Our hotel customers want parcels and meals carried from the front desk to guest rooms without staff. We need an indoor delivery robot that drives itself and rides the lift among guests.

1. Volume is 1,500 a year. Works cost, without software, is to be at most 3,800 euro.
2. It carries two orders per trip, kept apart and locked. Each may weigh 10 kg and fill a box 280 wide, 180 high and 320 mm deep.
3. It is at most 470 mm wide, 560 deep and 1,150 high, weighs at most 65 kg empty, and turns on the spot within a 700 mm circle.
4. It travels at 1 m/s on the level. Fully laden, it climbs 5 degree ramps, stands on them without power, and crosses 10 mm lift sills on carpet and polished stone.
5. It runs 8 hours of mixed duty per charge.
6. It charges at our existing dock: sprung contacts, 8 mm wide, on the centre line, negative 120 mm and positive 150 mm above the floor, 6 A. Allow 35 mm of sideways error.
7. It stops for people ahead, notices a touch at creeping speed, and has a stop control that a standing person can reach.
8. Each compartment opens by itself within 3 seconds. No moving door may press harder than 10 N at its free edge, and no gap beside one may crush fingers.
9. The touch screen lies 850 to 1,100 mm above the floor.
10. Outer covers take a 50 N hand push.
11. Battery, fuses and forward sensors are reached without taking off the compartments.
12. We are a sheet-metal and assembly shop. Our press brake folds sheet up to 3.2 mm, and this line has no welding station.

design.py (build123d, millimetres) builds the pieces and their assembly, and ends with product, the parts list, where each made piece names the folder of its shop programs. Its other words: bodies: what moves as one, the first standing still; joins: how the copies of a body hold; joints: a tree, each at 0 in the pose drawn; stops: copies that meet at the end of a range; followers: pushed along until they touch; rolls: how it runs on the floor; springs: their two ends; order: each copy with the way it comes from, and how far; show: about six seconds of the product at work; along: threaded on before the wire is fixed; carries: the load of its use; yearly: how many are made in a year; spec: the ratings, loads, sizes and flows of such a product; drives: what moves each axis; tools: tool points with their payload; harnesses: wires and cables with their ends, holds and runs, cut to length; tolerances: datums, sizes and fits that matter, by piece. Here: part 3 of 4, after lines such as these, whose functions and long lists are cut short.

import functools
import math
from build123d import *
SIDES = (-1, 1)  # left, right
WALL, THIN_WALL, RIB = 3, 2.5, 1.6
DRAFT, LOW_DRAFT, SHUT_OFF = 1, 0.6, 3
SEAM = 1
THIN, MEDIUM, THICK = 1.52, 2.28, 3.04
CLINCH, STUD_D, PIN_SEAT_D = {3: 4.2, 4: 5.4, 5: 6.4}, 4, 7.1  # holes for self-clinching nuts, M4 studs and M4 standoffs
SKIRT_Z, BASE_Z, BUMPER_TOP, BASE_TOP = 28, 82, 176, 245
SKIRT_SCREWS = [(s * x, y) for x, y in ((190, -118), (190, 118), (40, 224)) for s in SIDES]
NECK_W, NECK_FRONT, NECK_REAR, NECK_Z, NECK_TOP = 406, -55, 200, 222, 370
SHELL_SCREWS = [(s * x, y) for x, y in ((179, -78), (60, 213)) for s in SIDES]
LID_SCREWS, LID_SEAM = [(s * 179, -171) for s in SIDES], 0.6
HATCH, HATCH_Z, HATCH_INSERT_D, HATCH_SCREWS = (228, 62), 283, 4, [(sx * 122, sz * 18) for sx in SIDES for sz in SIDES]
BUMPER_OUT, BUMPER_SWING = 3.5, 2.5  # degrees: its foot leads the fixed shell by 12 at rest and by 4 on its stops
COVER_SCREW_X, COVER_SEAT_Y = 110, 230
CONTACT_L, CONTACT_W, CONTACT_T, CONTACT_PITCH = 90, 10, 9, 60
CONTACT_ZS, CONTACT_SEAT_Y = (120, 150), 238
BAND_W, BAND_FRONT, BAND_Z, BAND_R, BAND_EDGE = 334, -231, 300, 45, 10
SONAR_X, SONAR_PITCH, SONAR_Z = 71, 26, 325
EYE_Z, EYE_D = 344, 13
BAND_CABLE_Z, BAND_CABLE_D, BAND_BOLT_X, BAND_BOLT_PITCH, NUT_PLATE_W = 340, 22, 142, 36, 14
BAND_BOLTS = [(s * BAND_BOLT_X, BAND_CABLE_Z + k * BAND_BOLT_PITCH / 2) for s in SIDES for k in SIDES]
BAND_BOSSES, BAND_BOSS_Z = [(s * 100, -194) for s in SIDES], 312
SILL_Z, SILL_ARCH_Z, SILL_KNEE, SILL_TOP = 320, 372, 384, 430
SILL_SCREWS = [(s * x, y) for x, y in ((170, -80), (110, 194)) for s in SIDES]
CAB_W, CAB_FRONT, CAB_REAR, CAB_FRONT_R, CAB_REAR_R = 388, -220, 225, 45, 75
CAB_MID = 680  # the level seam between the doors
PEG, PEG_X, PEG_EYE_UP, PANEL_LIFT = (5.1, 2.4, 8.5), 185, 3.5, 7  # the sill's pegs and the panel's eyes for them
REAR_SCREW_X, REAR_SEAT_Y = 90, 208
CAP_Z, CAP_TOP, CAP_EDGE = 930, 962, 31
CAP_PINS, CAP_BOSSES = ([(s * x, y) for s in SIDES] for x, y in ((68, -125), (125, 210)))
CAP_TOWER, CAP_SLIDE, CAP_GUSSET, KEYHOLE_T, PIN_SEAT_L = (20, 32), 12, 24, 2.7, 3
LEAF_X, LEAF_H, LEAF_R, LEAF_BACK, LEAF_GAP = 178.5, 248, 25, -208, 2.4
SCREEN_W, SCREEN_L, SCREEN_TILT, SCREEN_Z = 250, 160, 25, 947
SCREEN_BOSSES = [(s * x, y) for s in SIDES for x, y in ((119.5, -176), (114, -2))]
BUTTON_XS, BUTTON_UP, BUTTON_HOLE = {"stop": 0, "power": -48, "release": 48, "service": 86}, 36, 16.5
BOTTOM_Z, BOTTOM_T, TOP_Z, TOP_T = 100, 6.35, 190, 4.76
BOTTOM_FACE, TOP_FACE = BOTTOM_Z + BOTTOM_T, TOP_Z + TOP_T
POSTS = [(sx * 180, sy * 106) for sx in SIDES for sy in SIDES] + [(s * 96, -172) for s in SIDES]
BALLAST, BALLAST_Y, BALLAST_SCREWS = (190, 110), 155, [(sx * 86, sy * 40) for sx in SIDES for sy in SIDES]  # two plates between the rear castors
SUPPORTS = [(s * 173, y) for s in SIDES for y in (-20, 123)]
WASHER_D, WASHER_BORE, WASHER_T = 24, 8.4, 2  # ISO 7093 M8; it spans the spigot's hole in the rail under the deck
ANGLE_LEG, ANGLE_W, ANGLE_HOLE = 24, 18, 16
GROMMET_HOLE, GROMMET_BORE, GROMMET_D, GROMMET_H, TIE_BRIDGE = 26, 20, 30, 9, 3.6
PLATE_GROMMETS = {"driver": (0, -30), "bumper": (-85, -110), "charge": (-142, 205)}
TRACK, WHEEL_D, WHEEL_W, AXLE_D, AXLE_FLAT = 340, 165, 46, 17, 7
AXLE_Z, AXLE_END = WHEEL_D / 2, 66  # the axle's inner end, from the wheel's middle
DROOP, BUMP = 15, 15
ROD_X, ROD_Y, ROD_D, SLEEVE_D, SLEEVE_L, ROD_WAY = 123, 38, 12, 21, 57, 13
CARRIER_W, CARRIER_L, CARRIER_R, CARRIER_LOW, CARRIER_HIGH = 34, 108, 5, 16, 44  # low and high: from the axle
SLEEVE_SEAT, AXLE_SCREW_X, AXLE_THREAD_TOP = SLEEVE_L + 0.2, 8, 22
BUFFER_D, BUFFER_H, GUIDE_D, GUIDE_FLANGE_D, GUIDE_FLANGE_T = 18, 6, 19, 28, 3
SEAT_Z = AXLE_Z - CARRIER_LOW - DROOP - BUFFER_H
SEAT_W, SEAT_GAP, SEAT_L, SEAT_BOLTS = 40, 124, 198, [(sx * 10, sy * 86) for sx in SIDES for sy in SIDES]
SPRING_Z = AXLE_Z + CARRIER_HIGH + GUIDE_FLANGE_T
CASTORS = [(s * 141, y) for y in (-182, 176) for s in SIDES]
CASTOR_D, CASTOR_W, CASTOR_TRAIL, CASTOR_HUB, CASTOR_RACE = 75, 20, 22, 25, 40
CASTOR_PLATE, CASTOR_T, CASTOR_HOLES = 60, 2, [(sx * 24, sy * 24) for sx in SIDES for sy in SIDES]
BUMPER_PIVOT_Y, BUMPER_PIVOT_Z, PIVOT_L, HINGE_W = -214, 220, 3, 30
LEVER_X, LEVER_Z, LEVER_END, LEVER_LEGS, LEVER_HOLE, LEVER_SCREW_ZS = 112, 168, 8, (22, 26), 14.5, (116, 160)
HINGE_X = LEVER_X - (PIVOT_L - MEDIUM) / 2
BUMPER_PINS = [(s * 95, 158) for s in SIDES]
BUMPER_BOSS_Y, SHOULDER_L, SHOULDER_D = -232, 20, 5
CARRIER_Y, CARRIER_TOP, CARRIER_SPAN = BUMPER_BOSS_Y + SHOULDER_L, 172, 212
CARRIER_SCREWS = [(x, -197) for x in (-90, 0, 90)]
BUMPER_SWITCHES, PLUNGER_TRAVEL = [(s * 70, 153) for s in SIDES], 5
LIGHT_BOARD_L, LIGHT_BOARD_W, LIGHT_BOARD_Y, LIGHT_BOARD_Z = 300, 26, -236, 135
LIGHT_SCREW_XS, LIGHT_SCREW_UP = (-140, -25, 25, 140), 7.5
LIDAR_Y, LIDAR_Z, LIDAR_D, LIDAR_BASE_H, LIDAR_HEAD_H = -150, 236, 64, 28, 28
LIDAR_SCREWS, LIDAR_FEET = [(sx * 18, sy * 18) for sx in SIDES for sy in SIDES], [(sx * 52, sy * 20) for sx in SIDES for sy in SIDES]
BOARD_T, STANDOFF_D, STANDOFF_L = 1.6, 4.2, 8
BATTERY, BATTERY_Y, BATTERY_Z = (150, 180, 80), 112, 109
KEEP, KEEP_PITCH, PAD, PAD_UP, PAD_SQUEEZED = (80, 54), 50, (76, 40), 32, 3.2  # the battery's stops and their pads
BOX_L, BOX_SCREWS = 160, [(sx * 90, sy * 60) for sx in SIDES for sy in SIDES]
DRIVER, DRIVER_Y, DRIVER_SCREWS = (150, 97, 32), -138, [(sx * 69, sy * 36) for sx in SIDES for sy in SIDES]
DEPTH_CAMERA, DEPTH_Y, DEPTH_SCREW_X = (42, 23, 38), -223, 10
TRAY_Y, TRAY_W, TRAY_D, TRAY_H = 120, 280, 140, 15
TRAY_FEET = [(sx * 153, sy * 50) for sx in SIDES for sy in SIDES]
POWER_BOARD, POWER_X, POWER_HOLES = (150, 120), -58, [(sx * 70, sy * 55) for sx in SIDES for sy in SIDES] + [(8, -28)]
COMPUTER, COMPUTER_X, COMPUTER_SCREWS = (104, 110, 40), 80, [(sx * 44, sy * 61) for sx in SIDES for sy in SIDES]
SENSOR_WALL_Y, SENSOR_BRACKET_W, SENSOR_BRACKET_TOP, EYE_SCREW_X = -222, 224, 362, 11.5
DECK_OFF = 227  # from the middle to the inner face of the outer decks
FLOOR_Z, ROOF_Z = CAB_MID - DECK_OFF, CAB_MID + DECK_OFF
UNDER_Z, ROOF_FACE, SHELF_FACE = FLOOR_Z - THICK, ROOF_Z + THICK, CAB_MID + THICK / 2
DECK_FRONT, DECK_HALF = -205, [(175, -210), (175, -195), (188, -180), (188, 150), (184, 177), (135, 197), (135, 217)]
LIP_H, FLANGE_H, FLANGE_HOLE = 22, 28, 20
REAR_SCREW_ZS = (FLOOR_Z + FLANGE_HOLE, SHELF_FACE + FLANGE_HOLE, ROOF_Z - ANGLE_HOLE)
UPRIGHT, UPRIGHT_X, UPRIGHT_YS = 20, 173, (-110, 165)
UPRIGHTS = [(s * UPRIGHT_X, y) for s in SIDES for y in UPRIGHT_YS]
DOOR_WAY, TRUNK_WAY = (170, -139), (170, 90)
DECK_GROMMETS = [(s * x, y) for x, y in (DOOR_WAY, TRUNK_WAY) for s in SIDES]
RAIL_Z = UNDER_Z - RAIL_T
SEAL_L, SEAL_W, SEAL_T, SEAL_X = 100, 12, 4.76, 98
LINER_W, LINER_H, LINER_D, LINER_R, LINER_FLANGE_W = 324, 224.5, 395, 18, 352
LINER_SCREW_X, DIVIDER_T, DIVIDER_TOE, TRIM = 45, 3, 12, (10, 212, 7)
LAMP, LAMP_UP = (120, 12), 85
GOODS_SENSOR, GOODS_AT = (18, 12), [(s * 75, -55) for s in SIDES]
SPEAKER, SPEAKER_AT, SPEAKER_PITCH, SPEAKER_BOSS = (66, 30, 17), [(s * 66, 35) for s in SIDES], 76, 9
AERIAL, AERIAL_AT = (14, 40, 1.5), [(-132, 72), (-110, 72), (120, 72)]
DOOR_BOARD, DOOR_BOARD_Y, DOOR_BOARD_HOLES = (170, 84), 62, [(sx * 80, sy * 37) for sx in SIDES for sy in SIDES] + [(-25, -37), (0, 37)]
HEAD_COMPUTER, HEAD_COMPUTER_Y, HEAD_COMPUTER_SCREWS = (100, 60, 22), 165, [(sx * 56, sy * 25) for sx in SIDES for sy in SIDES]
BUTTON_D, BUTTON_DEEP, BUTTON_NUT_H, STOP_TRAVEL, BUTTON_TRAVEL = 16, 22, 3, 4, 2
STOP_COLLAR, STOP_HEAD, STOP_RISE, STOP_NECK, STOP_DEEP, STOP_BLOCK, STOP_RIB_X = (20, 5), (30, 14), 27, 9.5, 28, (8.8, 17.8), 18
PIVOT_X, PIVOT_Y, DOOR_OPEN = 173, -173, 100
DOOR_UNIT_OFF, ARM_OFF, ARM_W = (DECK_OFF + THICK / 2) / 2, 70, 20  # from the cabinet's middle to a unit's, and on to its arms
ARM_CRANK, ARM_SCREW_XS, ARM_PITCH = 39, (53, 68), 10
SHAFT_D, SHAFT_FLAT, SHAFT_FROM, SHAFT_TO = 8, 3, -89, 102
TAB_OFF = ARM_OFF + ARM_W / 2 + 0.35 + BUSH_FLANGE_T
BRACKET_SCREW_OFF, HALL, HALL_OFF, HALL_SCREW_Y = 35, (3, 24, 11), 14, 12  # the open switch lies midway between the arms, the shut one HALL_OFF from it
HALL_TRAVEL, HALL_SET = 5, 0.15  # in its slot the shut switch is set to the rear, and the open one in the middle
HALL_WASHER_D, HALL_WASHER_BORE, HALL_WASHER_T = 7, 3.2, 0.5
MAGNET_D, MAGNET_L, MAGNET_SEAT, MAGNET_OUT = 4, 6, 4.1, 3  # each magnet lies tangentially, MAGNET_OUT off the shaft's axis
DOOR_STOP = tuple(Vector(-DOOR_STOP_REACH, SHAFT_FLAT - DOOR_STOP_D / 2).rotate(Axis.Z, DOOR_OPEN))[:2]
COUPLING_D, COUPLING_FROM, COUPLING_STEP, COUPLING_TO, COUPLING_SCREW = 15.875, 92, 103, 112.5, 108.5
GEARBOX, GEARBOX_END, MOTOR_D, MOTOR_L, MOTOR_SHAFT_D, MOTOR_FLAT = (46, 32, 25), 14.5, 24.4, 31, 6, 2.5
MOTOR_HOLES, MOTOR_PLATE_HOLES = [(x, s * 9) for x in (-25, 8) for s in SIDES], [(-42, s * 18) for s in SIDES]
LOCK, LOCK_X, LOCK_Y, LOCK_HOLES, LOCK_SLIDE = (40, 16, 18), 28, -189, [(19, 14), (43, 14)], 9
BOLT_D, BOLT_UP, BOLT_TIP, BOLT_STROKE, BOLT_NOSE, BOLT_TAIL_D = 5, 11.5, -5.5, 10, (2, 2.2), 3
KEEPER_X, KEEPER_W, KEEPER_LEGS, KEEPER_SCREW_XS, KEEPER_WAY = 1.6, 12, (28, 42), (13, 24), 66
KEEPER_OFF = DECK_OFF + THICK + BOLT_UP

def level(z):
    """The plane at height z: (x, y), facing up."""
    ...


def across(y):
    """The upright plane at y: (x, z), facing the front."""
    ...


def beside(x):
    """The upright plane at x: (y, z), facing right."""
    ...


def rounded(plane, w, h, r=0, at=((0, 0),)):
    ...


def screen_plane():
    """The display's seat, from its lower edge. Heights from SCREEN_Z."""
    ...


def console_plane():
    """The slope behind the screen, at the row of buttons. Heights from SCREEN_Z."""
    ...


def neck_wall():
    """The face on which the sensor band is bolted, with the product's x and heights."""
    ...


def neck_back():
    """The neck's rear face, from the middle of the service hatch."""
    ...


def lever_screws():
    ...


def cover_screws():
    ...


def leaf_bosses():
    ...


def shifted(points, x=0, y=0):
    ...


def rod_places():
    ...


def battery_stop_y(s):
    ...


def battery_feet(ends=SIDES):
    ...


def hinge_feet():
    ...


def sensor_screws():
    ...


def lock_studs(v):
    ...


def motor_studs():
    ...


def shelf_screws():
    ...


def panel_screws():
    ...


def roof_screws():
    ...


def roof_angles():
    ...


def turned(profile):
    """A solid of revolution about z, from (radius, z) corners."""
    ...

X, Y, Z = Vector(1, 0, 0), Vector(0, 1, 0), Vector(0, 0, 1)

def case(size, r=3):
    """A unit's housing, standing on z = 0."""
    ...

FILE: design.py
def make_hole_plug():
    """Its rib is 0.4 larger than the well."""
    return turned([(4.5, 0), (4.5, -4), (5.2, -4), (5.65, -2.6), (5.65, -2), (5.45, -2), (5.45, 0), (6.2, 0), (5.8, 0.6), (0, 0.8), (0, 0)])


def make_tie_mount():
    """The bundle lies along x on its bridge."""
    with BuildPart() as mount:
        add([case((14, 14, 1), 1.5), case((8, 4, TIE_BRIDGE), 0)])
        extrude(rounded(across(0), 4, 1.6, at=[(0, 1.8)]), 3, both=True, mode=Mode.SUBTRACT)
    return mount.part


# ---- Assembly: each copy's place and link, in the order of fitting
# Machine and set screws without a lock nut have a locking patch on their thread
# M4 screws that bear on a moulding are tightened to 0.4 N m only.

HAND, STOREY = {-1: "left", 1: "right"}, {-1: "lower", 1: "upper"}
PLACES, HOLDS, BODIES = {}, {}, {"chassis": []}
JOINS, JOINTS, STOPS, SPRINGS, DRIVES, FOLLOWERS, WHEELS = [], [], [], [], [], [], []


def stand(at, up=Z, ahead=None):
    """A place whose z points along up, and whose x along ahead."""
    return Plane(Vector(at), x_dir=ahead, z_dir=up).location


def spots(plane, points, flip=False):
    """Places on a plane, facing as it does or the other way."""
    return [plane.location * Pos(*p) * Rot(180 * flip, 0, 0) for p in points]


def copy_of(piece, place, body=None):
    PLACES.setdefault(piece, []).append(place)
    name = f"{piece}-{len(PLACES[piece])}"
    if body:
        BODIES.setdefault(body, []).append(name)
    return name


def put(steps, copies, way=None, travel=0, path=None):
    move = {"path": path} if path else {"from": way, "travel": travel} if travel else {}
    steps.append({"put": copies, **move})
    return copies


def fit(steps, piece, place, way=None, travel=0, body=None, path=None, join=None):
    """One copy, in a step of its own; join: (the other copy, how)."""
    name = put(steps, [copy_of(piece, place, body)], way, travel, path)[0]
    if join:
        JOINS.append([name, *join])
    return name


def drive_in(steps, piece, places, body=None, travel=30, join=None):
    """Copies that each come in along their own z; those that come the same way share a step."""
    ways = {}
    for place in places:
        ways.setdefault(tuple(round(v, 5) for v in Plane(place).z_dir * math.copysign(1, travel)), []).append(copy_of(piece, place, body))
    names = [name for way, copies in ways.items() for name in put(steps, copies, way, abs(travel))]
    JOINS.extend([name, *join] for name in names if join)
    return names


def fit_group(steps, name, group, way=None, travel=0, path=None):
    steps.append({"group": name, "steps": group})
    put(steps, ["@" + name], way, travel, path)


def joint(name, kind, on, at, axis, **more):
    JOINTS.append({"name": name, "type": kind, "on": on, "moves": name, "at": Vector(at), "axis": axis, **more})


def clinch(steps, d, places, sheet):
    drive_in(steps, f"Clinch nut M{d}", places, travel=10, join=(sheet, "press"))  # the sheet flows into the nut's groove


def fit_angle(steps, at, up, ahead):
    place, unit = stand(at, up, ahead), []
    angle = fit(unit, "Angle bracket", place)
    clinch(unit, 4, [place * stand((THICK, 0, ANGLE_HOLE), X)], angle)
    fit_group(steps, angle.lower() + " with nut", unit, up, 40)
    drive_in(steps, "Screw M5x8", [place * Pos(ANGLE_HOLE, 0, THICK)])


def fit_grommets(steps, piece, z, points):
    put(steps, [copy_of(piece, Pos(x, y, z)) for x, y in points], Z, 15)


def fit_ties(steps, on):
    ties = TIES.get(on, {})
    mounts = drive_in(steps, "Tie mount", [place for place, _ in ties.values()], travel=10, join=(on, "glue"))
    for mount, (name, (place, d)) in zip(sorted(mounts, key=lambda copy: (len(copy), copy)), ties.items()):
        HOLDS[name] = {"tie": mount, "at": (place * Pos(0, 0, TIE_BRIDGE + d / 2)).position, "along": Plane(place).x_dir}


def fit_switch(steps, name, pieces, place, panel, travel):
    """A panel switch with its moving part, and its nut from behind."""
    out = Plane(place).z_dir
    pair = put(steps, [copy_of(pieces[0], place), copy_of(pieces[1], place, name)], out, 40)
    drive_in(steps, "Panel nut", [place * Pos(0, 0, -panel) * Rot(180, 0, 0)], travel=BUTTON_DEEP)
    joint(name, "slide", "chassis", place.position, -out, range=[0, travel], holds_by=pair)  # by the spring or latch inside the switch
    return pair


def fit_stop(steps, place):
    out = Plane(place).z_dir
    pair = put(steps, [copy_of("Emergency stop button", place), copy_of("Emergency stop head", place, "emergency stop")], out, 40)
    fit(steps, "Emergency stop nut", place * Pos(0, 0, 2 - THIN_WALL), -out, BUTTON_DEEP)
    fit(steps, "Emergency stop contacts", place, -out, BUTTON_DEEP)
    joint("emergency stop", "slide", "chassis", place.position, -out, range=[0, STOP_TRAVEL], holds_by=pair)


def fit_castors(steps):
    for x, y in CASTORS:
        name, place = f"{'front' if y < 0 else 'rear'} {HAND[math.copysign(1, x)]} castor", stand((x, y, BOTTOM_Z), Z, -Y)
        unit = put(steps, [copy_of("Castor plate", place), copy_of("Castor fork", place, name), copy_of("Castor wheel", place, name + " wheel")], -Z, 30)
        drive_in(steps, "Screw M6x8", spots(level(BOTTOM_Z - CASTOR_T), shifted(CASTOR_HOLES, x, y), True), travel=BOTTOM_Z + 10)
        joint(name, "hinge", "chassis", (x, y, BOTTOM_Z - 8), Z)
        joint(name + " wheel", "hinge", name, (x, y + CASTOR_TRAIL, CASTOR_D / 2), X)
        WHEELS.append([name + " wheel", unit[2]])


def fit_wheel(steps, s):
    slide, wheel, rods = HAND[s] + " suspension", HAND[s] + " wheel", [(s * ROD_X, k * ROD_Y) for k in SIDES]
    fit(steps, "Suspension seat", Pos(s * ROD_X, 0, BOTTOM_Z), -Z, 60)
    drive_in(steps, "Screw M6x10", spots(level(BOTTOM_Z - THICK), shifted(SEAT_BOLTS, s * ROD_X), True))

    unit, hub = [], stand((s * TRACK / 2, 0, AXLE_Z), X * s, Z)
    carrier = fit(unit, "Wheel carrier", stand((s * ROD_X, 0, AXLE_Z), Z, X * s), body=slide)
    drive_in(unit, "Linear ball bush", spots(level(AXLE_Z + CARRIER_HIGH - SLEEVE_SEAT), rods), slide, 70)
    fixed = [copy_of("Hub " + part, hub, slide) for part in ("stator", "axle", "winding", "encoder", "brake")]
    turning = [copy_of(part, hub, wheel) for part in ("Hub magnets", "Tyre", "Hub shell", "Hub cover", "Hub code disc", "Hub brake disc")]
    rings = [copy_of("Hub bearing " + ring, hub * Pos(0, 0, z), body) for z in (-WHEEL_W / 2, 8) for ring, body in (("inner", slide), ("outer", wheel))]
    put(unit, fixed + turning + rings, X * s, 50)
    drive_in(unit, "Set screw M8x12", spots(level(AXLE_Z + AXLE_FLAT + 12), [(s * ROD_X + k * AXLE_SCREW_X, 0) for k in SIDES]), slide)
    # The rods stand in their bushes before either end is screwed down, so that the carrier sets their pitch.
    shafts = drive_in(unit, "Guide rod", spots(level(SEAT_Z), rods), travel=100)
    low = [fit(unit, "Buffer", Pos(*p, SEAT_Z), -Z, 20, join=(rod, "press")) for rod, p in zip(shafts, rods)]
    fit_group(steps, wheel + " unit", unit, Z, 200)
    drive_in(steps, "Screw M6x16", spots(level(SEAT_Z - THICK), rods, True))

    for k, (x, y) in enumerate(rods):
        guide = fit(steps, "Spring guide", Pos(x, y, SPRING_Z - GUIDE_FLANGE_T), Z, 100, slide, join=(carrier, "rests"))  # the spring presses it down
        spring = fit(steps, "Wheel spring", Pos(x, y, SPRING_Z), Z, 100)
        high = fit(steps, "Buffer", Pos(x, y, TOP_Z - BUFFER_H), Z, 20, join=(shafts[k], "press"))
        SPRINGS.append({"copy": spring, "from": [slide, [x, y, SPRING_Z]], "to": ["chassis", [x, y, TOP_Z]]})
    joint(slide, "slide", "chassis", (s * ROD_X, 0, AXLE_Z), Z, range=[-DROOP, BUMP])  # it droops where the floor falls away
    joint(wheel, "hinge", slide, hub.position, X)
    STOPS.extend([{"joint": slide, "at": -DROOP, "between": [carrier, low[0]]}, {"joint": slide, "at": BUMP, "between": [guide, high]}])
    DRIVES.append({"joint": wheel, "by": [fixed[0], turning[0]], "rated": 6.5, "peak": 16, "speed": 834, "brake": True})
    WHEELS.insert(0, [wheel, turning[1]])

def bumper_unit():
    steps, frame, origin = [], [], Pos(0, 0, BASE_Z)
    bumper = fit(steps, "Bumper", origin, body="bumper")
    drive_in(steps, "Insert", spots(across(BUMPER_BOSS_Y), BUMPER_PINS + lever_screws(), True), "bumper", join=(bumper, "press"))  # knurled and set hot
    fit(steps, "Light bar", origin, Y, 60, "bumper", join=(bumper, "glue"))
    fit(steps, "Light board", stand((0, LIGHT_BOARD_Y + BOARD_T, LIGHT_BOARD_Z), -Y, X), Y, 60, "bumper")
    drive_in(steps, "Tapping screw", spots(across(LIGHT_BOARD_Y + BOARD_T), [(x, LIGHT_BOARD_Z + LIGHT_SCREW_UP) for x in LIGHT_SCREW_XS], True), "bumper")
    for s in SIDES:
        fit(steps, "Bumper arm", stand((s * LEVER_X, BUMPER_BOSS_Y, LEVER_Z), Z * s, X * s), Y, 40, "bumper")
    drive_in(steps, "Screw M4x8", spots(across(BUMPER_BOSS_Y + MEDIUM), lever_screws(), True), "bumper")
    for spring, (x, z) in zip(drive_in(steps, "Bumper spring", spots(across(BUMPER_BOSS_Y), BUMPER_PINS, True)), BUMPER_PINS):
        SPRINGS.append({"copy": spring, "from": ["bumper", [x, BUMPER_BOSS_Y, z]], "to": ["chassis", [x, CARRIER_Y - THICK, z]]})
    carrier = fit(frame, "Bumper carrier", Pos(0, CARRIER_Y, BOTTOM_FACE))
    clinch(frame, 5, spots(level(BOTTOM_FACE + THICK), CARRIER_SCREWS), carrier)
    for s, place in zip(SIDES, spots(across(CARRIER_Y - THICK), BUMPER_SWITCHES)):
        name = HAND[s] + " bumper switch"
        plunger = fit_switch(frame, name, ("Bumper switch", "Bumper switch plunger"), place, THICK, PLUNGER_TRAVEL)[1]
        FOLLOWERS.append({"joint": name, "between": [plunger, bumper], "toward": -1})
    fit_group(steps, "bumper frame", frame, Y, 60)
    pins = drive_in(steps, "Shoulder screw", spots(across(CARRIER_Y), BUMPER_PINS, True), "bumper")
    joint("bumper", "hinge", "chassis", (0, BUMPER_PIVOT_Y, BUMPER_PIVOT_Z), X, range=[0, BUMPER_SWING])
    STOPS.extend([{"joint": "bumper", "at": 0, "between": [pins[0], carrier]}, {"joint": "bumper", "at": BUMPER_SWING, "between": [bumper, "Bottom plate-1"]}])
    return steps


def fit_bumper(steps):
    fit_group(steps, "bumper unit", bumper_unit(), -Y, 80)
    drive_in(steps, "Screw M5x12", spots(level(BOTTOM_Z), CARRIER_SCREWS, True))
    drive_in(steps, "Bumper hinge", [stand((s * HINGE_X, BUMPER_PIVOT_Y, TOP_FACE), Z, X * -s) for s in SIDES], travel=40)
    drive_in(steps, "Screw M5x8", spots(level(TOP_FACE + THICK), hinge_feet()), travel=40)
    drive_in(steps, "Short shoulder screw", [stand((s * (HINGE_X + PIVOT_L), BUMPER_PIVOT_Y, BUMPER_PIVOT_Z), X * s) for s in SIDES])


def fit_battery_stop(steps, s):
    """The stop in front of the battery or behind it; the two pads clamp the pack between them."""
    place, unit = stand((0, battery_stop_y(s), BOTTOM_FACE), Z, Y * s), []
    stop = fit(unit, "Battery stop", place)
    drive_in(unit, "Battery pad", [place * stand((0, 0, PAD_UP), -X, Y)], join=(stop, "glue"))
    fit_group(steps, stop.lower() + " with pad", unit, Y * s, 40)
    drive_in(steps, "Screw M5x8", spots(level(BOTTOM_FACE + THICK), battery_feet([s])))


def top_plate_unit():
    steps = []
    plate = fit(steps, "Top plate", Pos(0, 0, TOP_Z))
    fit_grommets(steps, "Plate grommet", TOP_Z, PLATE_GROMMETS.values())
    fit(steps, "Battery box", Pos(0, BATTERY_Y, TOP_Z), -Z, 30)
    drive_in(steps, "Screw M5x8", spots(level(TOP_Z - THIN), shifted(BOX_SCREWS, y=BATTERY_Y), True))
    for s in SIDES:
        fit_angle(steps, (s * COVER_SCREW_X, COVER_SEAT_Y, TOP_Z), -Z, -Y)
    drive_in(steps, "Neck support", spots(level(TOP_FACE), SUPPORTS))
    drive_in(steps, "Screw M8x20", spots(level(TOP_Z), SUPPORTS, True))
    fit(steps, "Depth camera", Pos(0, DEPTH_Y, TOP_FACE), Z, 30)
    drive_in(steps, "Screw M3x8", spots(level(TOP_Z), [(s * DEPTH_SCREW_X, DEPTH_Y) for s in SIDES], True))
    fit_ties(steps, plate)
    return steps


def lidar_unit():
    steps, place = [], Pos(0, LIDAR_Y, LIDAR_Z)
    fit(steps, "Lidar mount", Pos(0, LIDAR_Y, TOP_FACE))
    pair = put(steps, [copy_of("Lidar base", place), copy_of("Lidar rotor", place, "lidar")], Z, 30)
    drive_in(steps, "Screw M3x6", spots(level(LIDAR_Z - THIN), shifted(LIDAR_SCREWS, y=LIDAR_Y), True))
    joint("lidar", "hinge", "chassis", (0, LIDAR_Y, LIDAR_Z + LIDAR_BASE_H), Z)
    DRIVES.append({"joint": "lidar", "by": pair, "rated": 0.01, "peak": 0.03, "speed": 3600})
    return steps


def fit_board(steps, piece, x, y, z, holes, sheet):
    """A board on clinch standoffs; z is the sheet's underside."""
    drive_in(steps, "Standoff", spots(level(z), shifted(holes, x, y)), travel=-20, join=(sheet, "press"))  # self-clinching
    fit(steps, piece, Pos(x, y, z + STANDOFF_L), Z, 40)
    drive_in(steps, "Screw M3x6", spots(level(z + STANDOFF_L + BOARD_T), shifted(holes, x, y)))


def tray_unit():
    steps, top, screws = [], TOP_FACE + TRAY_H, shifted(COMPUTER_SCREWS, COMPUTER_X, TRAY_Y)
    tray = fit(steps, "Electronics tray", Pos(0, TRAY_Y, TOP_FACE))
    clinch(steps, 4, spots(level(top - THIN), screws, True), tray)
    fit_ties(steps, tray)
    fit_board(steps, "Power board", POWER_X, TRAY_Y, top - THIN, POWER_HOLES, tray)
    fit(steps, "Navigation computer", Pos(COMPUTER_X, TRAY_Y, top), Z, 40)
    drive_in(steps, "Screw M4x8", spots(level(top + 3), screws), travel=50)
    return steps


def base_shell_unit():
    steps, band, sensors, origin = [], [], [], Pos(0, 0, BASE_Z)
    fit(sensors, "Sensor bracket", Pos(0, SENSOR_WALL_Y, BAND_BOSS_Z))
    drive_in(sensors, "Sonar", spots(across(SENSOR_WALL_Y + THIN), [(s * SONAR_X, SONAR_Z) for s in SIDES]), travel=-50)
    drive_in(sensors, "Front camera", spots(across(SENSOR_WALL_Y + THIN), [(0, EYE_Z)]), travel=-50)
    drive_in(sensors, "Screw M3x6", spots(across(SENSOR_WALL_Y), sensor_screws()))
    fit_ties(band, fit(band, "Sensor band", Pos(0, 0, NECK_TOP)))
    drive_in(band, "Nut plate", spots(neck_wall().offset(WALL), [(s * BAND_BOLT_X, BAND_CABLE_Z) for s in SIDES]), travel=15, join=("Sensor band-1", "glue"))
    fit_group(band, "sensors", sensors, path=[Y * 12, Z * 80])
    drive_in(band, "Tapping screw", spots(level(BAND_BOSS_Z + THIN), BAND_BOSSES), travel=80)
    shell = fit(steps, "Base shell", origin)
    drive_in(steps, "Hatch insert", spots(neck_back(), HATCH_SCREWS), join=(shell, "press"))  # knurled and set hot
    fit_ties(steps, shell)
    fit_group(steps, "sensor band", band, -Y, 200)
    drive_in(steps, "Screw M4x12", spots(neck_wall().offset(-WALL), BAND_BOLTS, True))
    return steps


def base_lid_unit():
    steps, origin = [], Pos(0, 0, BASE_Z)
    lid = fit(steps, "Base lid", origin)
    fit(steps, "Base window", origin, Y, 110, join=(lid, "glue"))
    return steps


def battery_cover_unit():
    steps = []
    fit(steps, "Battery cover", Pos(0, 0, BASE_Z))
    drive_in(steps, "Charging contact", spots(across(CONTACT_SEAT_Y), [(0, z) for z in CONTACT_ZS], True))
    drive_in(steps, "Screw M4x8", spots(across(CONTACT_SEAT_Y - WALL), [(s * CONTACT_PITCH / 2, z) for z in CONTACT_ZS for s in SIDES]))
    drive_in(steps, "Screw M4x6", spots(across(CONTACT_SEAT_Y), [(0, z) for z in CONTACT_ZS]))  # they come out again for the ring terminals
    return steps


def build_base(steps):
    plate = fit(steps, "Bottom plate", Pos(0, 0, BOTTOM_Z))
    drive_in(steps, "Chassis post", spots(level(BOTTOM_FACE), POSTS))
    drive_in(steps, "Screw M6x16", spots(level(BOTTOM_Z), POSTS, True))
    for k in (1, 2):
        fit(steps, "Ballast plate", Pos(0, BALLAST_Y, BOTTOM_Z - k * BOTTOM_T), -Z, 30)
    drive_in(steps, "Screw M6x20", spots(level(BOTTOM_Z - 2 * BOTTOM_T), shifted(BALLAST_SCREWS, y=BALLAST_Y), True))
    fit_castors(steps)
    for s in SIDES:
        fit_wheel(steps, s)
        fit_angle(steps, (s * COVER_SCREW_X, COVER_SEAT_Y, BOTTOM_FACE), Z, -Y)
    fit_battery_stop(steps, -1)
    fit_ties(steps, plate)
    fit(steps, "Servo driver", Pos(0, DRIVER_Y, BOTTOM_FACE), Z, 120)
    drive_in(steps, "Screw M4x8", spots(level(BOTTOM_FACE + 3), shifted(DRIVER_SCREWS, y=DRIVER_Y)))
    fit_group(steps, "top plate unit", top_plate_unit(), Z, 120)
    drive_in(steps, "Screw M6x16", spots(level(TOP_FACE), POSTS + rod_places()))
    fit_group(steps, "lidar unit", lidar_unit(), Z, 60)
    drive_in(steps, "Screw M4x6", spots(level(TOP_FACE + THIN), shifted(LIDAR_FEET, y=LIDAR_Y)))
    fit_group(steps, "tray unit", tray_unit(), Z, 270)
    drive_in(steps, "Screw M4x6", spots(level(TOP_FACE + THIN), shifted(TRAY_FEET, y=TRAY_Y)))
    fit_bumper(steps)
    fit(steps, "Battery", Pos(0, BATTERY_Y, BATTERY_Z), Y, 220, join=("Battery box-1", "rests"))
    fit_battery_stop(steps, 1)
    fit(steps, "Skirt", Pos(0, 0, BASE_Z - SEAM), -Z, 100)
    drive_in(steps, "Screw M4x8", spots(level(BOTTOM_Z - WALL), SKIRT_SCREWS, True), travel=100)
    for piece, unit, way, travel, screws in (("Base shell", base_shell_unit(), Z, 380, SHELL_SCREWS), ("Base lid", base_lid_unit(), -Y, 120, LID_SCREWS)):
        fit_group(steps, piece.lower() + " unit", unit, way, travel)
        drive_in(steps, "Screw M4x8", spots(level(TOP_FACE + WALL), screws), travel=80)
        drive_in(steps, "Hole plug", spots(level(BASE_TOP), screws), travel=10, join=(piece + "-1", "press"))
    fit_group(steps, "battery cover unit", battery_cover_unit(), Y, 50)
    drive_in(steps, "Screw M4x8", spots(across(COVER_SEAT_Y + WALL), cover_screws(), True))


def fit_door(steps, s, v):
    """The door on side s of storey v: hinge unit with its leaf from the side, then its motor through the deck."""
    name, unit, clutch, motor = f"{STOREY[v]} {HAND[s]} door", [], [], []
    centre = Vector(s * PIVOT_X, PIVOT_Y, CAB_MID + v * DOOR_UNIT_OFF)
    hand, end, outward = stand(centre, Z * s, X * s), stand(centre, Z * v, X * v), stand(centre, Z * v, X * s)
    bracket = fit(unit, "Door bracket", hand)
    drive_in(unit, "Door bush", [stand(centre + Z * k * TAB_OFF, Z * k) for k in SIDES], travel=-15, join=(bracket, "press"))
    seats = [stand(centre + (s * UPRIGHT / 2, HALL_SCREW_Y, z), X * -s, Z * s) for z in (s * HALL_OFF, 0)]  # shut, open
    clinch(unit, 3, [seat * stand((0, 0, -MEDIUM), -Z) for seat in seats], bracket)
    drive_in(unit, "Hall switch", [seats[0] * Pos(0, HALL_SET), seats[1]])
    drive_in(unit, "Washer M3", [seat * Pos(0, 0, HALL[0]) for seat in seats])
    drive_in(unit, "Screw M3x8", [seat * Pos(0, 0, HALL[0] + HALL_WASHER_T) for seat in seats])
    fit_ties(unit, bracket)
    ears = [hand * stand((*DOOR_STOP, k * TAB_OFF), Z * -k) for k in SIDES]
    stops = drive_in(unit, "Screw M4x10", ears)
    drive_in(unit, "Nut M4", [ear * stand((0, 0, -MEDIUM), -Z) for ear in ears], travel=15)
    shaft = fit(unit, "Door shaft", end, Z * v, 200, name)
    # With the leaf shut, the shut magnet's marked south end (its +z) points to the rear and the open magnet's into the bay.
    # Each magnet passes its unipolar switch side-on, 2 from its face: the south half turns it on at the stop, and the north half holds it off over the rest of the swing.
    # Each Hall switch is clamped in its slot where it closes 4 degrees before its end; the motor then runs on to the stop.
    for middle, south, way in (((s * MAGNET_OUT, 0, s * HALL_OFF), Y, -Y), ((0, -MAGNET_OUT, 0), X * -s, X * -s)):  # shut, open
        fit(unit, "Rod magnet", stand(centre + middle - south * MAGNET_L / 2, south), way, 15, name, join=(shaft, "glue"))
    for k in SIDES:
        arm = fit(unit, "Hinge arm", hand * Pos(0, 0, s * k * ARM_OFF), body=name, path=[Y * 3, X * -s * 30])
        drive_in(unit, "Screw M3x8", [stand(centre + (0, SHAFT_FLAT + THICK, k * ARM_OFF + j * ARM_PITCH / 2), Y) for j in SIDES], name)
    coupling = fit(clutch, "Coupling", outward * Pos(0, 0, COUPLING_FROM), body=name)
    ring = fit(clutch, "Tolerance ring", outward * Pos(0, 0, COUPLING_FROM + 1), Z * -v, 15, name, join=(coupling, "press"))
    JOINS.append([ring, shaft, "press"])
    fit_group(unit, name + " clutch", clutch, Z * v, 30)
    leaf = fit(unit, "Door leaf A" if s == v else "Door leaf B", stand((0, LEAF_BACK, CAB_MID), Z * v, X * v), -Y, 30, name)
    bosses = [(s * x, CAB_MID + v * z) for x, z in leaf_bosses()]
    drive_in(unit, "Tapping screw", spots(across(LEAF_BACK + THICK), bosses[:4], True), name)
    fit_group(steps, name + " unit", unit, path=[-Y, X * s * 200])
    drive_in(steps, "Screw M5x8", [stand((s * (UPRIGHT_X + UPRIGHT / 2 + MEDIUM), UPRIGHT_YS[0], centre.Z + k * BRACKET_SCREW_OFF), X * s) for k in SIDES])
    fit(steps, "Lock keeper", stand((s * KEEPER_X, LEAF_BACK, CAB_MID + v * KEEPER_OFF), Z * s, X * s), Z * v, 30, name)
    drive_in(steps, "Tapping screw", spots(across(LEAF_BACK + THIN), bosses[4:], True), name)

    face = stand((centre.X, centre.Y, CAB_MID + v * (DECK_OFF + 2 * THICK)), Z * -v, X * s)
    gearbox, _, output = put(motor, [copy_of("Door gearbox", face), copy_of("Door motor", face), copy_of("Door motor shaft", face, name)])
    drive_in(motor, "Motor plate", [face])
    drive_in(motor, "Countersunk screw", [face * Pos(x, y, THICK - 0.04) for x, y in MOTOR_HOLES])
    fit_group(steps, name + " motor", motor, Z * v, 40)
    drive_in(steps, "Nut M4", spots(Plane(face), MOTOR_PLATE_HOLES, True))
    drive_in(steps, "Set screw M4x5", [stand(centre + (s * (MOTOR_FLAT + 5), 0, v * COUPLING_SCREW), X * s)], name)
    joint(name, "hinge", "chassis", centre, Z * s, range=[0, DOOR_OPEN], after={STOREY[v] + " lock": BOLT_STROKE})
    STOPS.extend([{"joint": name, "at": 0, "between": [leaf, "Top deck-1" if v > 0 else "Bottom deck-1"]}, {"joint": name, "at": DOOR_OPEN, "between": [arm, stops[s > 0]]}])
    DRIVES.append({"joint": name, "by": [gearbox, output], "rated": 1, "peak": 2, "speed": 48})  # the gear motor's ratings; the door board allows 0.5 N m either way


def fit_lock(steps, v):
    name, place = STOREY[v] + " lock", stand((0, LOCK_Y, CAB_MID + v * (DECK_OFF + THICK)), Z * v, X * v)
    pair = put(steps, [copy_of("Door lock", place), copy_of("Lock bolt", place, name)], path=[X * v * LOCK_SLIDE, Z * v * 30])
    drive_in(steps, "Nut M4", spots(Plane(place).offset(2), LOCK_HOLES))
    joint(name, "slide", "chassis", (place * Pos(0, 0, BOLT_UP)).position, X * v, range=[0, BOLT_STROKE])
    DRIVES.append({"joint": name, "by": pair, "rated": 1, "peak": 2, "speed": 100})


def liner_place(v):
    """A liner leans by its draft, so that its floor lies flat on the deck."""
    return Location((0, DECK_FRONT, FLOOR_Z if v < 0 else SHELF_FACE), (-LOW_DRAFT, 0, 0)) * Pos(0, 0, LINER_H / 2)


def liner_back(v, off=0):
    """The plane of a liner's back, facing the front."""
    return Plane(liner_place(v) * across(LINER_D + off).location)


def bay_unit(v):
    steps = []
    liner = fit(steps, "Bay liner", liner_place(v))
    drive_in(steps, "Bay lamp", spots(liner_back(v), [(0, LAMP_UP)], True), join=(liner, "glue"))
    drive_in(steps, "Goods sensor", spots(liner_back(v), GOODS_AT, True), join=(liner, "glue"))
    if v > 0:
        drive_in(steps, "Speaker", spots(liner_back(v, SPEAKER_BOSS), SPEAKER_AT, True))
        drive_in(steps, "Tapping screw", spots(liner_back(v, SPEAKER_BOSS + 2.5), [(x + s * SPEAKER_PITCH / 2, z) for x, z in SPEAKER_AT for s in SIDES], True))
        drive_in(steps, "Aerial", spots(liner_back(v), AERIAL_AT, True), join=(liner, "glue"))
    fit_ties(steps, liner)
    place, unit = liner_place(v) * beside(-DIVIDER_T / 2).location, []
    divider = fit(unit, "Divider", place, join=(liner, "rests"))
    fit(unit, "Edge trim", place, liner_back(v).z_dir, 20, join=(divider, "glue"))
    fit_group(steps, STOREY[v] + " divider", unit, liner_back(v).z_dir, LINER_D + 5)
    return steps


def fit_deck(steps, piece, z, nuts, studs=(), travel=0, seats=()):
    """A deck, with all that is pressed into it on the bench; nuts: their places, by thread; seats: where shoulder screws stand."""
    unit = [] if travel else steps
    name = fit(unit, piece, Pos(0, 0, z))
    for d, places in nuts.items():
        clinch(unit, d, places, name)
    drive_in(unit, "Stud", studs, travel=-20, join=(name, "press"))  # self-clinching
    drive_in(unit, "Flush standoff", spots(level(z), seats), travel=-20, join=(name, "press"))  # self-clinching; its end lies in the deck's face
    fit_grommets(unit, "Deck grommet", z, DECK_GROMMETS)
    fit_ties(unit, name)
    if travel:
        fit_group(steps, piece.lower() + " unit", unit, Z, travel)
    return name


def flange_nuts(z):
    return {4: spots(across(REAR_SEAT_Y - THICK), [(s * REAR_SCREW_X, z) for s in SIDES])}


def cabinet_unit():
    steps = []
    floor = fit_deck(steps, "Bottom deck", UNDER_Z, flange_nuts(REAR_SCREW_ZS[0]), spots(level(FLOOR_Z), motor_studs() + lock_studs(-1), True))
    clinch(steps, 4, spots(level(FLOOR_Z), SILL_SCREWS), floor)
    for place in (Pos(0, 0, UNDER_Z) * Rot(0, 180, 0), Pos(0, 0, RAIL_Z)):
        fit(steps, "Deck rail", place, -Z, 30)
    for x, y in UPRIGHTS:
        out, inward = X * math.copysign(1, x), Y * math.copysign(1, -y)
        fit(steps, "Upright", Pos(x, y, CAB_MID), Z, 40)
        drive_in(steps, "Screw M5x16", spots(level(RAIL_Z), [(x, y)], True))
        corner = Vector(x, y, SHELF_FACE - THICK) + inward * UPRIGHT / 2
        heights = [CAB_MID + v * DOOR_UNIT_OFF + k * BRACKET_SCREW_OFF for v in SIDES for k in SIDES if y < 0]
        for at, face in [(Vector(x, y, z) + out * UPRIGHT / 2, out) for z in heights] + [(corner - Z * ANGLE_HOLE, inward)]:
            fit(steps, "Slot nut", stand(at, face, Z), Z, ROOF_Z + 10 - at.Z)
        fit_angle(steps, corner, inward, -Z)
    fit_deck(steps, "Shelf", SHELF_FACE - THICK, flange_nuts(REAR_SCREW_ZS[1]), travel=DECK_OFF + 10)
    drive_in(steps, "Screw M4x8", spots(level(SHELF_FACE), shelf_screws()))
    for k in range(len(UPRIGHTS)):
        fit_ties(steps, f"Upright-{k + 1}")
    nuts = {4: spots(level(ROOF_Z), roof_screws(), True), 5: spots(level(ROOF_FACE), roof_angles())}
    roof = fit_deck(steps, "Top deck", ROOF_Z, nuts, spots(level(ROOF_Z), motor_studs() + lock_studs(1)), 30, CAP_PINS)
    drive_in(steps, "Screw M5x16", spots(level(ROOF_FACE), UPRIGHTS))
    fit_board(steps, "Door board", 0, DOOR_BOARD_Y, ROOF_Z, DOOR_BOARD_HOLES, roof)
    fit(steps, "Display computer", Pos(0, HEAD_COMPUTER_Y, ROOF_FACE), Z, 40)
    drive_in(steps, "Screw M4x8", spots(level(ROOF_FACE + 3), shifted(HEAD_COMPUTER_SCREWS, y=HEAD_COMPUTER_Y)))
    for s in SIDES:
        fit_angle(steps, (s * REAR_SCREW_X, REAR_SEAT_Y, ROOF_Z), -Z, -Y)
    for v, z, carrier in zip(SIDES, REAR_SCREW_ZS, (floor, roof)):
        fit_group(steps, STOREY[v] + " bay", bay_unit(v), -Y, 430)
        drive_in(steps, "Tapping screw", spots(across(REAR_SEAT_Y), [(s * LINER_SCREW_X, z) for s in SIDES], True))
        drive_in(steps, "Door seal", spots(across(DECK_FRONT), [(s * SEAL_X, CAB_MID + v * (DECK_OFF + LIP_H - SEAL_W / 2 - 0.5)) for s in SIDES]), join=(carrier, "glue"))
    for v in SIDES:
        for s in SIDES:
            fit_door(steps, s, v)
        fit_lock(steps, v)
    fit(steps, "Sill", Pos(0, 0, SILL_Z), -Z, 50)
    drive_in(steps, "Screw M4x8", spots(level(UNDER_Z - WALL), SILL_SCREWS, True), travel=140)
    return steps


def side_unit(s):
    steps = []
    panel = fit(steps, HAND[s].capitalize() + " panel", Pos(0, 0, CAB_MID))
    corner = (s * (CAB_W / 2 - CAB_FRONT_R), CAB_FRONT + CAB_FRONT_R, CAB_MID)
    fit(steps, "Finger guard", stand(corner, Z * s, X * s), X * -s, 40, join=(panel, "glue"))
    return steps


def head_unit():
    steps, origin = [], Pos(0, 0, SCREEN_Z)
    seat = {name: origin * console_plane().location * Pos(x, 0) for name, x in BUTTON_XS.items()}
    fit(steps, "Screen housing", origin)
    fit_stop(steps, seat["stop"])
    fit_switch(steps, "power button", ("Push button", "Push button cap"), seat["power"], THIN_WALL, BUTTON_TRAVEL)
    fit_switch(steps, "brake release", ("Release button", "Release button cap"), seat["release"], THIN_WALL, BUTTON_TRAVEL)
    drive_in(steps, "Service port", [seat["service"]])
    drive_in(steps, "Panel nut", [seat["service"] * Pos(0, 0, -THIN_WALL) * Rot(180, 0, 0)], travel=BUTTON_DEEP)
    fit(steps, "Top cap", Pos(0, 0, CAP_Z), -Z, 40)
    drive_in(steps, "Tapping screw", spots(level(SCREEN_Z - WALL), SCREEN_BOSSES, True))
    return steps


def build_robot():
    steps, screen = [], Pos(0, 0, SCREEN_Z) * screen_plane().location
    build_base(steps)
    fit_group(steps, "cabinet", cabinet_unit(), Z, 140)
    for x, y in SUPPORTS:
        fit(steps, "Large washer M8", Pos(x, y, FLOOR_Z), Z, 20)
    drive_in(steps, "Screw M8x20", spots(level(FLOOR_Z + WASHER_T), SUPPORTS), travel=2 * DECK_OFF + 30)  # on a long bit, through top deck and shelf
    fit(steps, "Service hatch", neck_back().location, Y, 60)
    drive_in(steps, "Screw M3x6", spots(neck_back().offset(WALL), HATCH_SCREWS), travel=60)
    for s in SIDES:
        fit_group(steps, HAND[s] + " side", side_unit(s), path=[Z * PANEL_LIFT, X * s * 40])
    drive_in(steps, "Screw M4x8", spots(level(ROOF_FACE + WALL + 0.03), panel_screws()))
    drive_in(steps, "Short shoulder screw", spots(level(ROOF_Z + PIN_SEAT_L + PIVOT_L), CAP_PINS))
    fit_group(steps, "head", head_unit(), path=[-Y * CAP_SLIDE, Z * 70])
    drive_in(steps, "Tapping screw", spots(level(ROOF_Z), CAP_BOSSES, True))
    glass, _ = put(steps, [copy_of("Display glass", screen), copy_of("Display panel", screen)], screen_plane().z_dir, 50)
    JOINS.append([glass, "Screen housing-1", "glue"])  # on the display's own foam tape, which isn't drawn
    fit(steps, "Rear panel", Pos(0, 0, CAB_MID), Y, 50)
    drive_in(steps, "Screw M4x8", spots(across(REAR_SEAT_Y + WALL), [(s * REAR_SCREW_X, z) for s in SIDES for z in REAR_SCREW_ZS], True))
    return steps


# ---- Wiring

VOLTS, BRAKE_AMPS = 25.6, 0.3
TRUNK_PINOUT = ["+24V", "GND", "+12V", "GND", "BUS_A", "BUS_B", "+12V", "STOP", "POWER", "RELEASE"]
COMPUTER_PINOUT = ["+12V", "GND", "BUS_A", "BUS_B"]
DRIVER_PINOUT = ["BUS_A", "BUS_B", "GND", "ENABLE", "+12V"]
BRAKE_PINOUT = ["BRAKES", "FREE"]
BATTERY_PINOUT = ["BUS_A", "BUS_B", "GND"]
BUMPER_PINOUT = ["+24V", "LED", "BUMP_L", "GND", "BUMP_R", "GND"]
SONAR_PINOUT = ["+5V", "TRIG_L", "ECHO_L", "GND", "+5V", "TRIG_R", "ECHO_R", "GND"]
BUTTON_PINOUT = ["POWER", "GND", "+12V", "LINK", "LINK", "STOP", "RELEASE", "GND"]
DOOR_SOCKET_XS = (-63, -40, 40, 63)


def door_pinout(k):
    return [f"MOTOR_A{k}", f"MOTOR_B{k}", "+5V", f"SHUT{k}", "GND", "+5V", f"OPEN{k}", "GND"]


def lock_pinout(k):
    return ["VM", f"BOLT{k}", f"LOCKED{k}", "GND"]


def bay_pinout(k):
    return ["VM", f"LAMP{k}", "+5V", f"GOODS_L{k}", "GND", "+5V", f"GOODS_R{k}", "GND"]


def on_liner(v, x, z):
    back = liner_back(v)
    return stand(back.from_local_coords((x, z)), -back.z_dir, back.y_dir)


def door_number(s, v):
    return 1 + (s > 0) + 2 * (v > 0)


# Tie mounts on each piece: the place, with x along the bundle, and the bundle's diameter
TIES = {
    "Bottom plate-1": {HAND[s] + " wheel": (stand((s * 64, -36, BOTTOM_FACE), Z, Y), 8) for s in SIDES},  # each holds its hub's lead clear of the cut-out's edges
    "Top plate-1": {
        **{name: (stand((x, y, TOP_FACE), Z, Y), d) for name, x, y, d in (
            ("driver", 0, 18, 9), ("brakes", 18, 12, 3), ("sonars plate", -24, 12, 4), ("bumper 1", -95, 15, 3), ("bumper 2", -85, -68, 3), ("lidar", 40, -30, 4), ("depth 1", 0, -135, 4), ("depth 2", 75, -30, 4))},
        **{HAND[s] + " switch": (stand((s * 30, -150, TOP_Z), -Z, X), 3) for s in SIDES}},
    "Electronics tray-1": {"dock": (stand((-152.5, 135, TOP_FACE + THIN), Z, Y), 9.5)},
    "Sensor band-1": {name: (stand((x, -135, BAND_Z + WALL), Z, Y), 3.5) for name, x in (("sonars", -10), ("camera", 10))},
    "Base shell-1": {name + " neck": (stand(neck_wall().offset(-WALL).from_local_coords((x, 295)), -neck_wall().z_dir, neck_wall().y_dir), 3.5) for name, x in (("sonars", -10), ("camera", 10))},
    "Bottom deck-1": {HAND[s] + " floor": (stand((s * 115, DOOR_WAY[1], UNDER_Z), -Z, X), 2.5) for s in SIDES},
    "Top deck-1": {f"{HAND[s]} {name}": (stand((s * x, y, ROOF_FACE), Z, Y), d) for s in SIDES for name, x, y, d in (
        ("doors 1", 55, -25, 5), ("doors 2", 100, -95, 5), ("usb", 105, 45, 4), ("bay", 78, 187, 3.5))} | {"buttons": (stand((0, -15, ROOF_FACE), Z, Y), 3.5), "upper lock": (stand((LOCK_X, -108, ROOF_FACE), Z, Y), 3)},
    **{f"Upright-{3 + s}": {f"{STOREY[v]} {HAND[s]} upright": (stand((s * UPRIGHT_X, UPRIGHT_YS[1] - UPRIGHT / 2, CAB_MID + v * DOOR_UNIT_OFF), -Y, Z), 5) for v in SIDES} for s in SIDES},
    **{f"Door bracket-{door_number(s, v)}": {
        f"{STOREY[v]} {HAND[s]} hinge {k}": (stand((s * (PIVOT_X + UPRIGHT / 2), -135, CAB_MID + v * DOOR_UNIT_OFF + up), X * -s, Z), 4) for k, up in ((1, 42), (2, -42))} for s in SIDES for v in SIDES},
    "Bay liner-1": {"lower lamp": (on_liner(-1, -12, 45), 3.5), "lower goods": (on_liner(-1, -12, -25), 3)},
    "Bay liner-2": {"upper lamp": (on_liner(1, 12, 45), 3.5), "upper goods": (on_liner(1, 12, -25), 3), "drop 1": (on_liner(1, -12, 45), 3.5), "drop 2": (on_liner(1, -12, -60), 3.5)},
}


# ---- Bill of materials

GREY, BLUE_GREY, WHITE = "#4b4e56 plastic", "#4f5c9c plastic", "#e6e2da plastic"
STEEL, SHEET_ALUMINIUM, BAR_STEEL = "mild steel S235", "aluminium 5052-H32", "free-cutting steel 11SMnPb30"
HUB = "brushless hub servo motor 165 mm, 24 V 250 W, 6.5 N m, Hall sensors, 1024-line encoder and spring-applied brake 4 N m (coil 0.3 A)"
CASTOR = "swivel castor, top plate 60 x 60, 75 x 20 polyurethane, 100 high, 50 kg"
WORM = "worm gear motor 24 V 10 rpm, 1 N m, 46 x 32, shaft 6 mm, with suppression capacitor and socket"
LIDAR = "2D lidar scanner, class 1, 25 m, brushless motor with encoder, USB 5 V 2 W"
DISPLAY = "10.1 inch touch display 1280 x 800 with cover glass, USB-C 5 V 4 W"
STOP = "emergency stop button 16 mm, 30 mm head, twist release, 2 NC"
BUTTON = "latching push button 16 mm, flush, 1 NO"
RELEASE = "momentary push button 16 mm, flush, spring return, 1 NO, 36 V 2 A"
PLUNGER = "plunger switch 16 mm, 5 mm travel, opens at 1 mm, spring return, 1 NC"
BOLT = "solenoid bolt lock 24 V 5 W, locked by its spring, bolt 5 mm, stroke 10, holds 200 N, with release knob and a contact that closes in the last 1 mm"


def made(material, finish, *names):
    return {name: {"folder": name.lower().replace(" ", "_"), "material": material, "finish": finish} for name in names}


def bought(name, material, finish, grams, threads=()):
    return {"bought": name, "material": material, "finish": finish, "grams": grams, **({"threads": threads} if threads else {})}


def thread(d, pitch, z0, z1, at=((0, 0),), male=False):
    return [{"male": male, "d": d, "pitch": pitch, "from": [x, y, z0], "to": [x, y, z1]} for x, y in at]


PANEL_THREAD = thread(BUTTON_D, 1, -12, -0.5, male=True)
ROD_L = TOP_Z - SEAT_Z  # the rods are drawn 0.03 under size, a little more than g6
PIECES = {
    **made("ABS", BLUE_GREY, "Skirt", "Base shell", "Base lid", "Bumper", "Battery cover", "Service hatch"),
    **made("ABS", GREY, "Sensor band", "Sill", "Left panel", "Right panel", "Rear panel", "Top cap", "Bay liner", "Divider"),
    **made("PC-ABS", "#2c2e33 plastic", "Screen housing"),
    **made("PC-ABS", WHITE, "Door leaf A", "Door leaf B"),
    **made("PC", "#dfe8ff plastic", "Light bar"),
    **made("PC", "#1a1c2c plastic", "Base window"),
    **made("acetal (POM)", "white plastic", "Spring guide"),
    **made("rubber EPDM", GREY, "Finger guard"),
    **made("foam", "black foam", "Door seal", "Battery pad"),
    **made(STEEL, "zinc steel", "Bottom plate", "Top plate", "Suspension seat", "Battery box", "Lidar mount", "Bumper carrier", "Sensor bracket", "Angle bracket", "Deck rail", "Door bracket", "Hinge arm", "Motor plate"),
    **made(STEEL, "zinc steel", "Bumper arm", "Bumper hinge", "Battery stop", "Lock keeper", "Nut plate", "Ballast plate"),
    **made(STEEL, "dark grey paint", "Bottom deck"),
    **made(SHEET_ALUMINIUM, "dark grey paint", "Shelf", "Top deck"),
    **made(SHEET_ALUMINIUM, "aluminium", "Electronics tray"),
    **made(BAR_STEEL, "zinc steel", "Chassis post", "Neck support"),
    **made("stainless steel 303", "stainless steel", "Door shaft"),
    **made("brass C360", "brass", "Coupling"),
    **made("aluminium 6061-T6", "aluminium", "Wheel carrier"),
    **made("aluminium 6063-T6", "aluminium", "Upright"),

    **made("brass C360", "nickel", "Charging contact"),
    **made("spring steel", "steel", "Wheel spring", "Bumper spring"),
    **made("FR4", "green", "Power board", "Door board", "Light board"),
    "Hub axle": bought(HUB, "steel", "steel", 130),
    "Hub stator": bought(HUB, "steel", "steel", 1080),
    "Hub winding": bought(HUB, "copper", "copper", 380),
    "Hub encoder": bought(HUB, "FR4", "green plastic", 12),
    "Hub code disc": bought(HUB, "steel", "steel", 7),
    "Hub magnets": bought(HUB, "steel", "nickel", 200),
    "Hub brake": bought(HUB, "steel", "steel", 380),
    "Hub brake disc": bought(HUB, "steel", "steel", 50),
    "Hub shell": bought(HUB, "aluminium", "black paint", 680),
    "Hub cover": bought(HUB, "aluminium", "black paint", 150),
    "Hub bearing inner": bought(HUB, "steel", "steel", 12),
    "Hub bearing outer": bought(HUB, "steel", "steel", 27),
    "Tyre": bought(HUB, "rubber", "black rubber", 400),
    "Castor plate": bought(CASTOR, "zinc steel", "zinc steel", 86),
    "Castor fork": bought(CASTOR, "zinc steel", "zinc steel", 110),
    "Castor wheel": bought(CASTOR, "polyurethane", "grey plastic", 55),
    "Guide rod": bought("linear shaft 12 g6 x 144.5, hardened and ground, both ends tapped M6", "steel", "chrome", 120, thread(6, 1, 0, 14) + thread(6, 1, ROD_L, ROD_L - 14)),
    "Linear ball bush": bought("linear ball bush 12 x 21 x 57, long, 657 N", "bearing steel", "ground steel", 80),
    "Buffer": bought("rubber buffer ring 18 x 12 x 6", "rubber", "black rubber", 1),
    "Door gearbox": bought(WORM, "zinc alloy", "zinc alloy", 95, thread(3, 0.5, 0, -6, MOTOR_HOLES)),
    "Door motor": bought(WORM, "nickel steel", "nickel", 52),
    "Door motor shaft": bought(WORM, "steel", "steel", 8.6),
    "Door bush": bought("flanged polymer bush 8 x 10 x 5.5", "acetal", "grey plastic", 0.4),
    "Tolerance ring": bought("tolerance ring 6 x 8 x 8, corrugated spring steel, slips at 0.8 to 1.4 N m between h7 and H7", "spring steel", "steel", 0.4),
    "Rod magnet": bought("rod magnet 4 x 6, neodymium N42, poles at its ends, south end marked", "neodymium", "nickel", 0.6),
    "Door lock": bought(BOLT, "steel", "zinc steel", 52),
    "Lock bolt": bought(BOLT, "steel", "nickel", 5),
    "Edge trim": bought("U edge trim 7 x 10 for 3 mm sheet, 212 long", "PVC", GREY, 13),
    "Hall switch": bought("Hall end switch, 5 V, with socket, unipolar (south), senses square to its flange, on at 3.5 mT and off at 2.5, slotted flange, sensing point 11.5 from the slot's middle", "PA6", "black plastic", 3),
    "Lidar base": bought(LIDAR, "ABS", "black plastic", 120, thread(3, 0.5, 0, 6, LIDAR_SCREWS)),
    "Lidar rotor": bought(LIDAR, "ABS", "black plastic", 60),
    "Battery": bought("LiFePO4 battery pack 25.6 V 15 Ah with BMS protection set to 21 A (40 A for 5 s), thermistor and charge gauge on RS-485", "ABS", "blue plastic", 3400),
    "Servo driver": bought("two-channel hub servo driver 24 V, 15 A a channel, separate 12 V logic supply, RS-485", "aluminium", "black paint", 430),
    "Navigation computer": bought("fanless quad-core computer, 4 GB, with inertial unit, 12 V 10 W", "aluminium", "aluminium", 520),
    "Display computer": bought("fanless quad-core computer, 2 GB, with WLAN, 4G and lift radio, 12 V 5 W", "aluminium", "aluminium", 180),
    "Depth camera": bought("stereo depth camera, USB 5 V 1.5 W", "aluminium", "black paint", 60, thread(3, 0.5, 0, 6, [(s * DEPTH_SCREW_X, 0) for s in SIDES])),
    "Front camera": bought("camera module, USB 5 V 0.7 W", "ABS", "black plastic", 14, thread(3, 0.5, 0, -6, [(s * EYE_SCREW_X, 0) for s in SIDES])),
    "Sonar": bought("ultrasonic range sensor, sender and receiver, 5 V", "ABS", "black plastic", 10, thread(3, 0.5, 0, -6)),
    "Bay lamp": bought("LED lamp module 24 V 1 W, self-adhesive", "PC", "white plastic", 18),
    "Goods sensor": bought("infrared goods sensor 5 V, self-adhesive", "ABS", "black plastic", 4),
    "Speaker": bought("boxed speaker 8 ohm 2 W", "ABS", "black plastic", 28),
    "Aerial": bought("self-adhesive film antenna with coax lead", "PET", "black plastic", 2),
    "Display glass": bought(DISPLAY, "glass", "#101418 plastic", 190),
    "Display panel": bought(DISPLAY, "steel", "steel", 260),
    "Emergency stop button": bought(STOP, "PA6", "yellow plastic", 5, thread(BUTTON_D, 1, -STOP_NECK, -0.5, male=True)),
    "Emergency stop head": bought(STOP, "PA6", "red plastic", 6),
    "Emergency stop nut": bought(STOP, "PA6", "grey plastic", 1.5, thread(BUTTON_D, 1, -5.9, -2)),
    "Emergency stop contacts": bought(STOP, "PA6", "grey plastic", 5),
    "Push button": bought(BUTTON, "stainless steel", "stainless steel", 12, PANEL_THREAD),
    "Push button cap": bought(BUTTON, "stainless steel", "stainless steel", 3),
    "Release button": bought(RELEASE, "stainless steel", "stainless steel", 12, PANEL_THREAD),
    "Release button cap": bought(RELEASE, "stainless steel", "stainless steel", 3),
    "Bumper switch": bought(PLUNGER, "PA6", "black plastic", 7, PANEL_THREAD),
    "Bumper switch plunger": bought(PLUNGER, "PA6", "white plastic", 2),
    "Service port": bought("USB-C panel socket 16 mm", "PA6", "black plastic", 7, PANEL_THREAD),
    "Panel nut": bought("panel nut M16x1", "brass", "nickel", 3, thread(BUTTON_D, 1, 0, BUTTON_NUT_H)),
    "Slot nut": bought("slot nut M5 with spring ball, slot 6 of a 20 mm profile", "steel", "zinc steel", 3.5, thread(5, 0.8, -0.4, -4.8)),
    "Shoulder screw": bought("shoulder screw 5 x 20, M4", "steel", "blackened steel", 5, thread(4, 0.7, -SHOULDER_L, -SHOULDER_L - 6, male=True)),
    "Short shoulder screw": bought("shoulder screw 5 x 3, M4", "steel", "blackened steel", 2.5, thread(4, 0.7, -PIVOT_L, -PIVOT_L - 5, male=True)),
    "Plate grommet": bought("rubber grommet 26 x 20 for 4.8 mm plate", "rubber", "black rubber", 3),
    "Deck grommet": bought("rubber grommet 26 x 20 for 3 mm sheet", "rubber", "black rubber", 2.5),
    "Hole plug": bought("ribbed hole plug 11 mm, in the shell's colour", "LDPE", BLUE_GREY, 0.2) | {"flexible": True},
    "Tie mount": bought("self-adhesive cable tie mount 14 x 14", "PA6", "white plastic", 0.3),
    "Insert": {"bought": "INSERT M4x6"},
    "Hatch insert": {"bought": "INSERT M3x3"},
    "Stud": {"bought": "STUD M4x12"},
    **{f"Clinch nut M{d}": {"bought": f"CLINCH M{d}"} for d in CLINCH},
    "Standoff": {"bought": "STANDOFF M3x8"},
    "Flush standoff": {"bought": "STANDOFF M4x3"},
    "Large washer M8": bought("large or penny washer ISO7093 M8, 24 x 2, zinc steel", "mild steel", "zinc steel", 6.23),
    "Washer M3": {"bought": "ISO7089 M3"},
    "Nut M4": {"bought": "ISO10511 M4"},
    "Tapping screw": {"bought": "TAPPING 2.9x9.5"},
    "Countersunk screw": {"bought": "ISO10642 M3x8"},
    **{"Screw " + size: {"bought": "ISO7380 " + size} for size in ("M3x6", "M4x6", "M4x8", "M4x12", "M5x8", "M5x12", "M6x8", "M6x10")},
    **{"Screw " + size: {"bought": "ISO4762 " + size} for size in ("M3x8", "M4x10", "M5x16", "M6x16", "M6x20", "M8x20")},
    **{"Set screw " + size: {"bought": "ISO4026 " + size} for size in ("M4x5", "M8x12")},
}
ORDER = build_robot()


# ---- Harnesses
# Rails
#   BAT    battery, 25.6 V, 21 A by its own protection, on AWG12; the dock charges it with 6 A through fuse F2 (7.5 A) and two diodes
#   DRIVE  BAT through fuse F1 (20 A) and relay K1 (30 A), on AWG12 to the servo driver's power stage: 19.5 A at full power, 26 A for seconds; K2 and 68 ohm precharge it
#   +24V   BAT through fuse F3 (3.5 A), 2.6 A at most: the 12 V converter, light bar, and by the trunk (fuse 2 A) the locks and bay lamps
#   BRAKES +24V through fuse F4 (1 A): both brake coils, 0.6 A, which return through relay K3 or the brake release button
#   DOORS  +24V through the door board's relay, whose coil lies in the stop circuit: door motors, 0.4 A at most
#   +12V   converter on the power board, 5 A: both computers, the servo driver's logic and the relays' coils, 2.75 A, and 3.9 A as the stop is reset
#   +5V    a regulator on the power board (0.05 A) and a converter on the door board (0.12 A): controllers, sonars, Hall switches, goods sensors; USB units live on their computer's 5 V
# Loads and inputs                      driver or input                          harness
#   hub motors, Halls and encoders      servo driver, which also brakes them     Left wheel, Right wheel
#   the hubs' holding brakes            relay K3 of the power board              Brakes, Left wheel, Right wheel
#   door motors, end switches, locks    bridges and switches of the door board   Left doors, Right doors
#   the locks' bolt contacts            door board                               Left doors, Right doors
#   charge gauge, dock voltage          RS-485 bus, power board                  Battery and dock
#   lidar, depth camera, front camera   navigation computer                      Lidar, Depth camera, Front camera
#   sonars, bumper switches, light bar  power board                              Sonars, Bumper
#   bay lamps, goods sensors            door board                               Lower bay, Upper bay
#   display, speakers, aerials          display computer                         Display, Speakers, Aerial 1 to 3
#   stop button (2 NC in series)        cuts DOORS and brakes; then cuts DRIVE   Buttons, Trunk, Driver
#   power and brake release buttons     power board                              Buttons, Trunk
# K3 drops with K1, so the brakes close whenever DRIVE is cut: parked, after a stop, switched off, or on any loss of supply.
# They hold 4 N m a wheel against the 2.8 that the laden robot asks on 5 degrees. The release button frees them only while it is held, even when switched off.
# The power button has the driver brake first, and +12V stays up for 2 s after it.
# A bay counts as locked only when both its shut switches and its bolt contact are closed.

COLOURS = {"GND": "black", **dict.fromkeys(("BAT", "DOCK", "DRIVE", "+24V", "VM", "BRAKES"), "red"), "+12V": "yellow", "+5V": "orange", "BUS_A": "blue", "BUS_B": "green"}
